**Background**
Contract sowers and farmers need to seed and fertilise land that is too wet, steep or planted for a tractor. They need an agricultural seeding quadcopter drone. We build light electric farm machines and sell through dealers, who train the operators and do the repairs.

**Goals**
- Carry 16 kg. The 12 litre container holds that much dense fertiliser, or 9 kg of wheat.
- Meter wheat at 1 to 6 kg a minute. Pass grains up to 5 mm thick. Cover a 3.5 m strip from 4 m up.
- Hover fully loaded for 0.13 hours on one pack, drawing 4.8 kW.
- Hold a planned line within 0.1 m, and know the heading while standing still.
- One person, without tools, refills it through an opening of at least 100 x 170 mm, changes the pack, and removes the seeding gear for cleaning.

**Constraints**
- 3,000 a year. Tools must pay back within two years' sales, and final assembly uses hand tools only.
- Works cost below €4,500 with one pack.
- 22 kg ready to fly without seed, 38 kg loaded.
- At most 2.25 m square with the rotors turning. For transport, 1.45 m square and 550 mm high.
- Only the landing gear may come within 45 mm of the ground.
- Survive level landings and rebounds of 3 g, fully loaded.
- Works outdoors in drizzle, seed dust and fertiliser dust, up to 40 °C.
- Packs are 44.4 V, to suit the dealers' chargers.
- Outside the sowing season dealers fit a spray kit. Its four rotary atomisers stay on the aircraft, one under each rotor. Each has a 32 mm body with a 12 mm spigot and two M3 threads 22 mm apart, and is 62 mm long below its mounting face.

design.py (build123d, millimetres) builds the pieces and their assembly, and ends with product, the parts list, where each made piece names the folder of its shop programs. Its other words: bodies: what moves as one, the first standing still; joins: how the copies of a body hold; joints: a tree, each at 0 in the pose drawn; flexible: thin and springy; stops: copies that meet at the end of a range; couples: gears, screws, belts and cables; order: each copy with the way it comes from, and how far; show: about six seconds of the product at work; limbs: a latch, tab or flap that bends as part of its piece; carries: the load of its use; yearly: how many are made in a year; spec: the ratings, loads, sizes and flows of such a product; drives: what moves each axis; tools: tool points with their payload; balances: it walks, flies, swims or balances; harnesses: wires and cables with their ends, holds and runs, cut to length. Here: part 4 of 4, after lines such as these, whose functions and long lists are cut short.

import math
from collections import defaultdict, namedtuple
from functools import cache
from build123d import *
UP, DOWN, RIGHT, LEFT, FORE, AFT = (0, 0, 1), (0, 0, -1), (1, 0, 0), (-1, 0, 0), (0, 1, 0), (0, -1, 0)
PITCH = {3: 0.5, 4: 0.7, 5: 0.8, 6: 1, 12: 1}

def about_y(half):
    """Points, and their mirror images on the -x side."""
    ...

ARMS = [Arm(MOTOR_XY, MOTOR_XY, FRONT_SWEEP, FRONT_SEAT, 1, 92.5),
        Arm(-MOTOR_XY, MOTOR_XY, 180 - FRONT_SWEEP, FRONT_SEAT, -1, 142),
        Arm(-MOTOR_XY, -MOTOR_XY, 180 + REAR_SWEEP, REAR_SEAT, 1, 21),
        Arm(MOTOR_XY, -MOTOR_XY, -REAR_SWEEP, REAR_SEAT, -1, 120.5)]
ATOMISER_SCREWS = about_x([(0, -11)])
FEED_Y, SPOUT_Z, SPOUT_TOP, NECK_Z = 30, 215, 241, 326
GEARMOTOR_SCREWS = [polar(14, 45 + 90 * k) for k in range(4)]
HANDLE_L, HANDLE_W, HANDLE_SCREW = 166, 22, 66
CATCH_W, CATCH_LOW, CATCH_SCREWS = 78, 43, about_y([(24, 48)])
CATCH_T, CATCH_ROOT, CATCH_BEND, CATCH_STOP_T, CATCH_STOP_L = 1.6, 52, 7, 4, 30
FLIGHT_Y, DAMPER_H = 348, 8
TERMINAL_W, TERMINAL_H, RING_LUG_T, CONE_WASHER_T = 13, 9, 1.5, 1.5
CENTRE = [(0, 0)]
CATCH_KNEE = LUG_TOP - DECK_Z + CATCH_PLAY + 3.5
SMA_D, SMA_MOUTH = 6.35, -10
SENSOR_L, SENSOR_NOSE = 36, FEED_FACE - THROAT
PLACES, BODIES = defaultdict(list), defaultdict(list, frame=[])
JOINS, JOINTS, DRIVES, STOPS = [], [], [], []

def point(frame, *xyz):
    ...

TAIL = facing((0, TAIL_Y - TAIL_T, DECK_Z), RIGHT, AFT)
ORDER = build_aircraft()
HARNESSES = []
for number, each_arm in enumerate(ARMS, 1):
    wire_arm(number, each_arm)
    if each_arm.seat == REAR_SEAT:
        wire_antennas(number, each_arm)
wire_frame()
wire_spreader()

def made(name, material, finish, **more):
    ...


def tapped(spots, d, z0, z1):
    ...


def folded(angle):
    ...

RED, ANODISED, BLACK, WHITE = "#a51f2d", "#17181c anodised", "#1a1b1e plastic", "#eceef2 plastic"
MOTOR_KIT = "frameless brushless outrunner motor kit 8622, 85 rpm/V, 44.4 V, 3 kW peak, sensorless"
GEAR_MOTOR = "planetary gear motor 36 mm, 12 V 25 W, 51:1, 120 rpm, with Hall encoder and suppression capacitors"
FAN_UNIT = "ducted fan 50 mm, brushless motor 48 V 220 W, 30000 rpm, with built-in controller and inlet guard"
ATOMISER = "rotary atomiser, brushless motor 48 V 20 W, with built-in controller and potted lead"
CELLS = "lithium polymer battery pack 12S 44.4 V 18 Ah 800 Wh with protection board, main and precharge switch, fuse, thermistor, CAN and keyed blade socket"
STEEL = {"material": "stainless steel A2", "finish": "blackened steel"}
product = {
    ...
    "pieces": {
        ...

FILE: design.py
        **made("Board cover", "ASA", BLACK),
        **made("Feeder shaft", "stainless steel 303", "stainless steel"),
        **made("Cell wheel", "acetal (POM)", "white plastic"),
        **made("Agitator star", "PA6-GF30", BLACK),
        **made("Roller gear", "PA6", BLACK),
        **made("Mating gear", "acetal (POM)", "white plastic"),
        **made("Duct top", "PA6-GF30", BLACK),
        **made("Duct bottom", "PA6-GF30", BLACK),
        **made("Battery case", "PC-ABS V0", "#3c423e plastic"),
        **made("Battery cap", "PC-ABS V0", "#5a605e plastic"),
        **made("Battery cradle", "PA6-GF30", BLACK),
        **made("Battery catch", "PA6", BLACK),
        **made("Catch stop", "aluminium 6063-T6", ANODISED),
        **made("Tail plate", "aluminium 6061-T6", ANODISED),
        **made("Tail bracket", "aluminium 6063-T6", "aluminium"),
        **made("Tail lens", "PC", "#c5ccd4 plastic"),
        **made("Avionics tray", "PC-ABS V0", BLACK),

        **made("Nose cover", "ASA", RED + " plastic"),
        **made("Motor controller board", "FR4", "green"),
        **made("Power board", "FR4", "green"),
        **made("Flight controller board", "FR4", "green"),
        **made("Spreader board", "FR4", "green"),
        **made("Tail lamp board", "FR4", "green"),
        **made("Leg tie", "aluminium 6061-T6", ANODISED),
        **made("Tube bush", "rubber EPDM", "black rubber"),
        **made("Metering lip", "rubber EPDM", "black rubber"),
        **made("Cover gasket", "foam", "black rubber"),  # this and the next four: closed-cell EPDM
        **made("Lead seal", "foam", "black rubber"),
        **made("Tray gasket", "foam", "black rubber"),
        **made("Tray bulkhead", "foam", "black rubber"),
        **made("Nose gasket", "foam", "black rubber"),
        "Cover screw": {"bought": "ISO7380 M3x6 with nylon patch", **STEEL},
        "Pod screw": {"bought": "ISO7380 M3x8 with nylon patch", **STEEL},
        "Bracket screw": {"bought": "ISO7380 M4x8 with nylon patch", **STEEL},
        "Frame screw": {"bought": "ISO7380 M4x10 with nylon patch", **STEEL},
        "Index screw": {"bought": "ISO7380 M4x12 with nylon patch", **STEEL},
        "Hub screw": {"bought": "ISO4762 M4x14 with thread lock", **STEEL},
        "Mount screw": {"bought": "ISO4762 M4x20 with thread lock", **STEEL},  # tightened to 2 N m
        "Clamp bolt": {"bought": "ISO4762 M4x60 with thread lock", **STEEL},
        "Leg screw": {"bought": "ISO7380 M5x8 with thread lock", **STEEL},
        "Pivot bolt": {"bought": "ISO7380 M6x25 with thread lock", **STEEL},
        "Tapping screw": {"bought": "TAPPING 2.9x9.5", **STEEL},
        "Button screw": {"bought": "low-head shoulder screw 5 x 4, M4 thread with nylon patch", **STEEL, "grams": 2,
                         "threads": [{"male": True, "d": 4, "pitch": PITCH[4], "from": [0, 0, 0], "to": [0, 0, -5]}]},
        "Container washer": {"bought": "sealing washer 14 mm for a 6 mm pin, stainless steel with bonded EPDM face", **STEEL, "grams": 1.2},
        "Clinch nut": {"bought": "CLINCH M4"},  # all that clinch in the frame plates are the hardened stainless kind
        "Small clinch nut": {"bought": "CLINCH M3"},
        "Radar standoff": {"bought": "STANDOFF M3x6"},
        "Battery terminal": {"bought": "solder-in power terminal 13 x 13, 25 pins, M6, 250 A", "material": "brass C360", "finish": "tin", "grams": 13,
                             "threads": tapped(CENTRE, 6, TERMINAL_H, 1)},
        "Terminal screw": {"bought": "ISO4762 M6x10 with thread lock", **STEEL},
        "Index washer": {"bought": "wedge-lock washer pair 4.4 x 7.6 x 1.8", **STEEL, "grams": 0.4},
        "Plug washer": {"bought": "large washer 3.2 x 12 x 1", **STEEL, "grams": 0.8},
        "Release pin": {"bought": "clevis pin ISO 2341 B, 6 x 115", "material": "stainless steel 303", "finish": "stainless steel", "grams": 26},
        "Pin clip": {"bought": "spring cotter (R-clip) 1.6 for a 6 mm pin", "material": "stainless spring steel 301", "finish": "stainless steel", "grams": 1.2, "flexible": True},
        "Shaft circlip": {"bought": "DIN6799 7", "material": "stainless spring steel 301", "finish": "stainless steel", "flexible": True},
        "Blade friction ring": {"bought": "ORING 19x4", "material": "rubber EPDM"},
        "Terminal washer": {"bought": "conical spring washer DIN 6796, 6.4 x 14 x 1.5", **STEEL, "grams": 1.4},
        "Shaft nut": {"bought": "ISO4035 M12x1 with thread lock"},
        "Button insert": {"bought": "INSERT M4x6"},
        "Hinge pin": {"bought": "centre-grooved pin ISO 8742, 3 x 14", "material": "stainless steel 303", "finish": "stainless steel", "grams": 0.8},
        "Motor bearing inner": {"bought": "BEARING 6001"},  # all bearings are the sealed 2RS kind
        "Motor bearing outer": {"bought": "BEARING 6001"},
        "Feeder bearing inner": {"bought": "BEARING 608"},
        "Feeder bearing outer": {"bought": "BEARING 608"},
        "Blade washer": {"bought": "PTFE friction washer 12 x 28 x 1", "material": "PTFE", "finish": BLACK, "grams": 0.8},
        "Motor stator": {"bought": MOTOR_KIT, "finish": "copper", "grams": 435},
        "Motor magnet ring": {"bought": MOTOR_KIT, "finish": "steel", "grams": 180},
        "Phase grommet": {"bought": "cable grommet for an 8 mm hole", "material": "silicone", "finish": "black rubber", "grams": 0.3},
        "Coax socket": {"bought": "sealed SMA bulkhead elbow jack with coax lead", "finish": "brass", "grams": 4,
                        "threads": [{"male": True, "d": SMA_D, "pitch": 0.706, "from": [0, 0, 0], "to": [0, 0, SMA_MOUTH]}]},
        "Coax nut": {"bought": "SMA panel nut 1/4-36", "finish": "brass", "grams": 0.4,
                     "threads": [{"male": False, "d": SMA_D, "pitch": 0.706, "from": [0, 0, 0], "to": [0, 0, 2]}]},
        "Seam seal": {"bought": "self-adhesive EPDM foam tape 6 x 5", "material": "foam", "finish": "black rubber", "grams": 6},
        "Lamp grommet": {"bought": "open cable grommet for a 12 mm hole", "material": "rubber EPDM", "finish": "black rubber", "grams": 0.3},
        "Wave spring": {"bought": "wave spring 5.3 x 9, 1.2 free, 30 N at 0.5", "material": "stainless spring steel 301", "finish": "stainless steel", "grams": 0.1},
        "Thermal pad": {"bought": "self-adhesive thermal pad 42 x 18 x 1.2, 5 W/mK", "finish": "grey plastic", "grams": 3},
        "Atomiser motor": {"bought": ATOMISER, "finish": BLACK, "grams": 75, "threads": tapped(ATOMISER_SCREWS, 3, 0, -8)},
        "Atomiser disc": {"bought": ATOMISER, "finish": "#55565a plastic", "grams": 6},
        "RTK antenna": {"bought": "RTK GNSS helix antenna 24 x 66 with clamping groove and coax lead", "finish": BLACK, "grams": 25},
        "Radio antenna": {"bought": "915 MHz sleeve antenna 18 x 94 with clamping groove and coax lead", "finish": BLACK, "grams": 18},
        "Gear motor": {"bought": GEAR_MOTOR, "finish": "steel", "grams": 300, "threads": tapped(GEARMOTOR_SCREWS, 3, 0, -7)},
        "Gear motor shaft": {"bought": GEAR_MOTOR, "finish": "steel", "grams": 11},
        "Strip brush": {"bought": "nylon strip brush 4 x 21, 102 long", "material": "PA6", "finish": BLACK, "grams": 6},
        "Seed sensor": {"bought": "capacitive proximity sensor M12, 12 V, NPN", "finish": "stainless steel", "grams": 18,
                        "threads": [{"male": True, "d": 12, "pitch": 1, "from": [0, 0, SENSOR_NOSE], "to": [0, 0, 0]}]},
        "Vibrator": {"bought": "sealed vibration motor 12 V 2 W with suppression capacitor", "finish": "steel", "grams": 18},
        "Fan shroud": {"bought": FAN_UNIT, "finish": BLACK, "grams": 105},
        "Fan impeller": {"bought": FAN_UNIT, "finish": BLACK, "grams": 14},
        "Battery manager": {"bought": CELLS, "finish": BLACK, "grams": 280},
        "Cell stack": {"bought": CELLS, "finish": "aluminium", "grams": 4750},
        "Cell pad": {"bought": "self-adhesive foam block 84 x 44 x 16", "material": "foam", "finish": "black rubber", "grams": 5},
        "Cell edge pad": {"bought": "self-adhesive foam block 100 x 30 x 15", "material": "foam", "finish": "black rubber", "grams": 4},
        "Cell face pad": {"bought": "self-adhesive foam sheet 120 x 100 x 5", "material": "foam", "finish": "black rubber", "grams": 5},
        "Power button": {"bought": "sealed push button 12 mm with charge light, 3.3 V", "finish": BLACK, "grams": 5},
        "Battery handle": {"bought": "bow handle 166 x 22, M4", "material": "PA6-GF30", "finish": "#6c7072 plastic", "grams": 40,
                           "threads": tapped(about_y([(HANDLE_SCREW, 0)]), 4, 0, 8.2)},
        "Battery plug": {"bought": "keyed blind-mate blade connector 60 V, 150 A lasting and 300 A for 10 s, with two data contacts and leads", "finish": BLACK, "grams": 70},
        "Damper": {"bought": "silicone vibration mount 8 x 8, M3 male and female", "finish": "black rubber", "grams": 2,
                   "threads": [*tapped(CENTRE, 3, DAMPER_H, 2.5), {"male": True, "d": 3, "pitch": 0.5, "from": [0, 0, 0], "to": [0, 0, -5]}]},
        "Height radar": {"bought": "24 GHz terrain radar module, 12 V 2 W, CAN", "finish": BLACK, "grams": 80},
        "Lead clip": {"bought": "nylon P-clip 19 mm", "material": "PA6", "finish": BLACK, "grams": 2},
        "Arm lead clip": {"bought": "nylon P-clip 10 mm", "material": "PA6", "finish": BLACK, "grams": 1},
    },
    "bodies": dict(BODIES),
    "joins": JOINS,
    "joints": JOINTS,
    "stops": STOPS,
    "couples": [{"follows": "roller", "drive": "feed motor", "ratio": -1, "between": ["Roller gear-1", "Mating gear-2"]},
                {"follows": "agitator", "drive": "roller", "ratio": -1, "between": ["Mating gear-1", "Roller gear-1"]}],
    "limbs": [{"name": "catch", "of": "Battery catch-1", "box": [[-CATCH_W, CATCH_ROOT, -20], [CATCH_W, CATCH_KNEE + 15, 20]],
               "at": point(TAIL, 0, CATCH_ROOT, CATCH_T / 2), "axis": RIGHT, "range": [0, CATCH_BEND]}],
    "drives": DRIVES,
    "tools": [{"on": "Hopper-1", "at": [0, FEED_Y, NECK_Z], "payload_kg": 16}],
    "carries": [{"on": ["Hopper-1"], "newtons": 160}],
    "balances": True,
    "harnesses": HARNESSES,
    "order": ORDER,
    "spec": {"grams": 22000, "volts": 44.4, "watts": 4800, "run_hours": 0.13, "use": "outdoor", "rpm": 2350},  # 38 kg when loaded
    "show": [{"move": {"button": 90}, "seconds": 0.3}, {"move": {"lid": 110, **folded(70)}, "seconds": 0.9},
             {"move": {"lid": 0, **folded(0)}, "seconds": 0.9}, {"move": {"button": 0}, "seconds": 0.3},
             {"move": {**{f"rotor {n}": 1800 * arm.hand for n, arm in enumerate(ARMS, 1)}, "feed motor": 720, "fan": 3600},
              "light": True, "seconds": 4, "steady": True}],
}
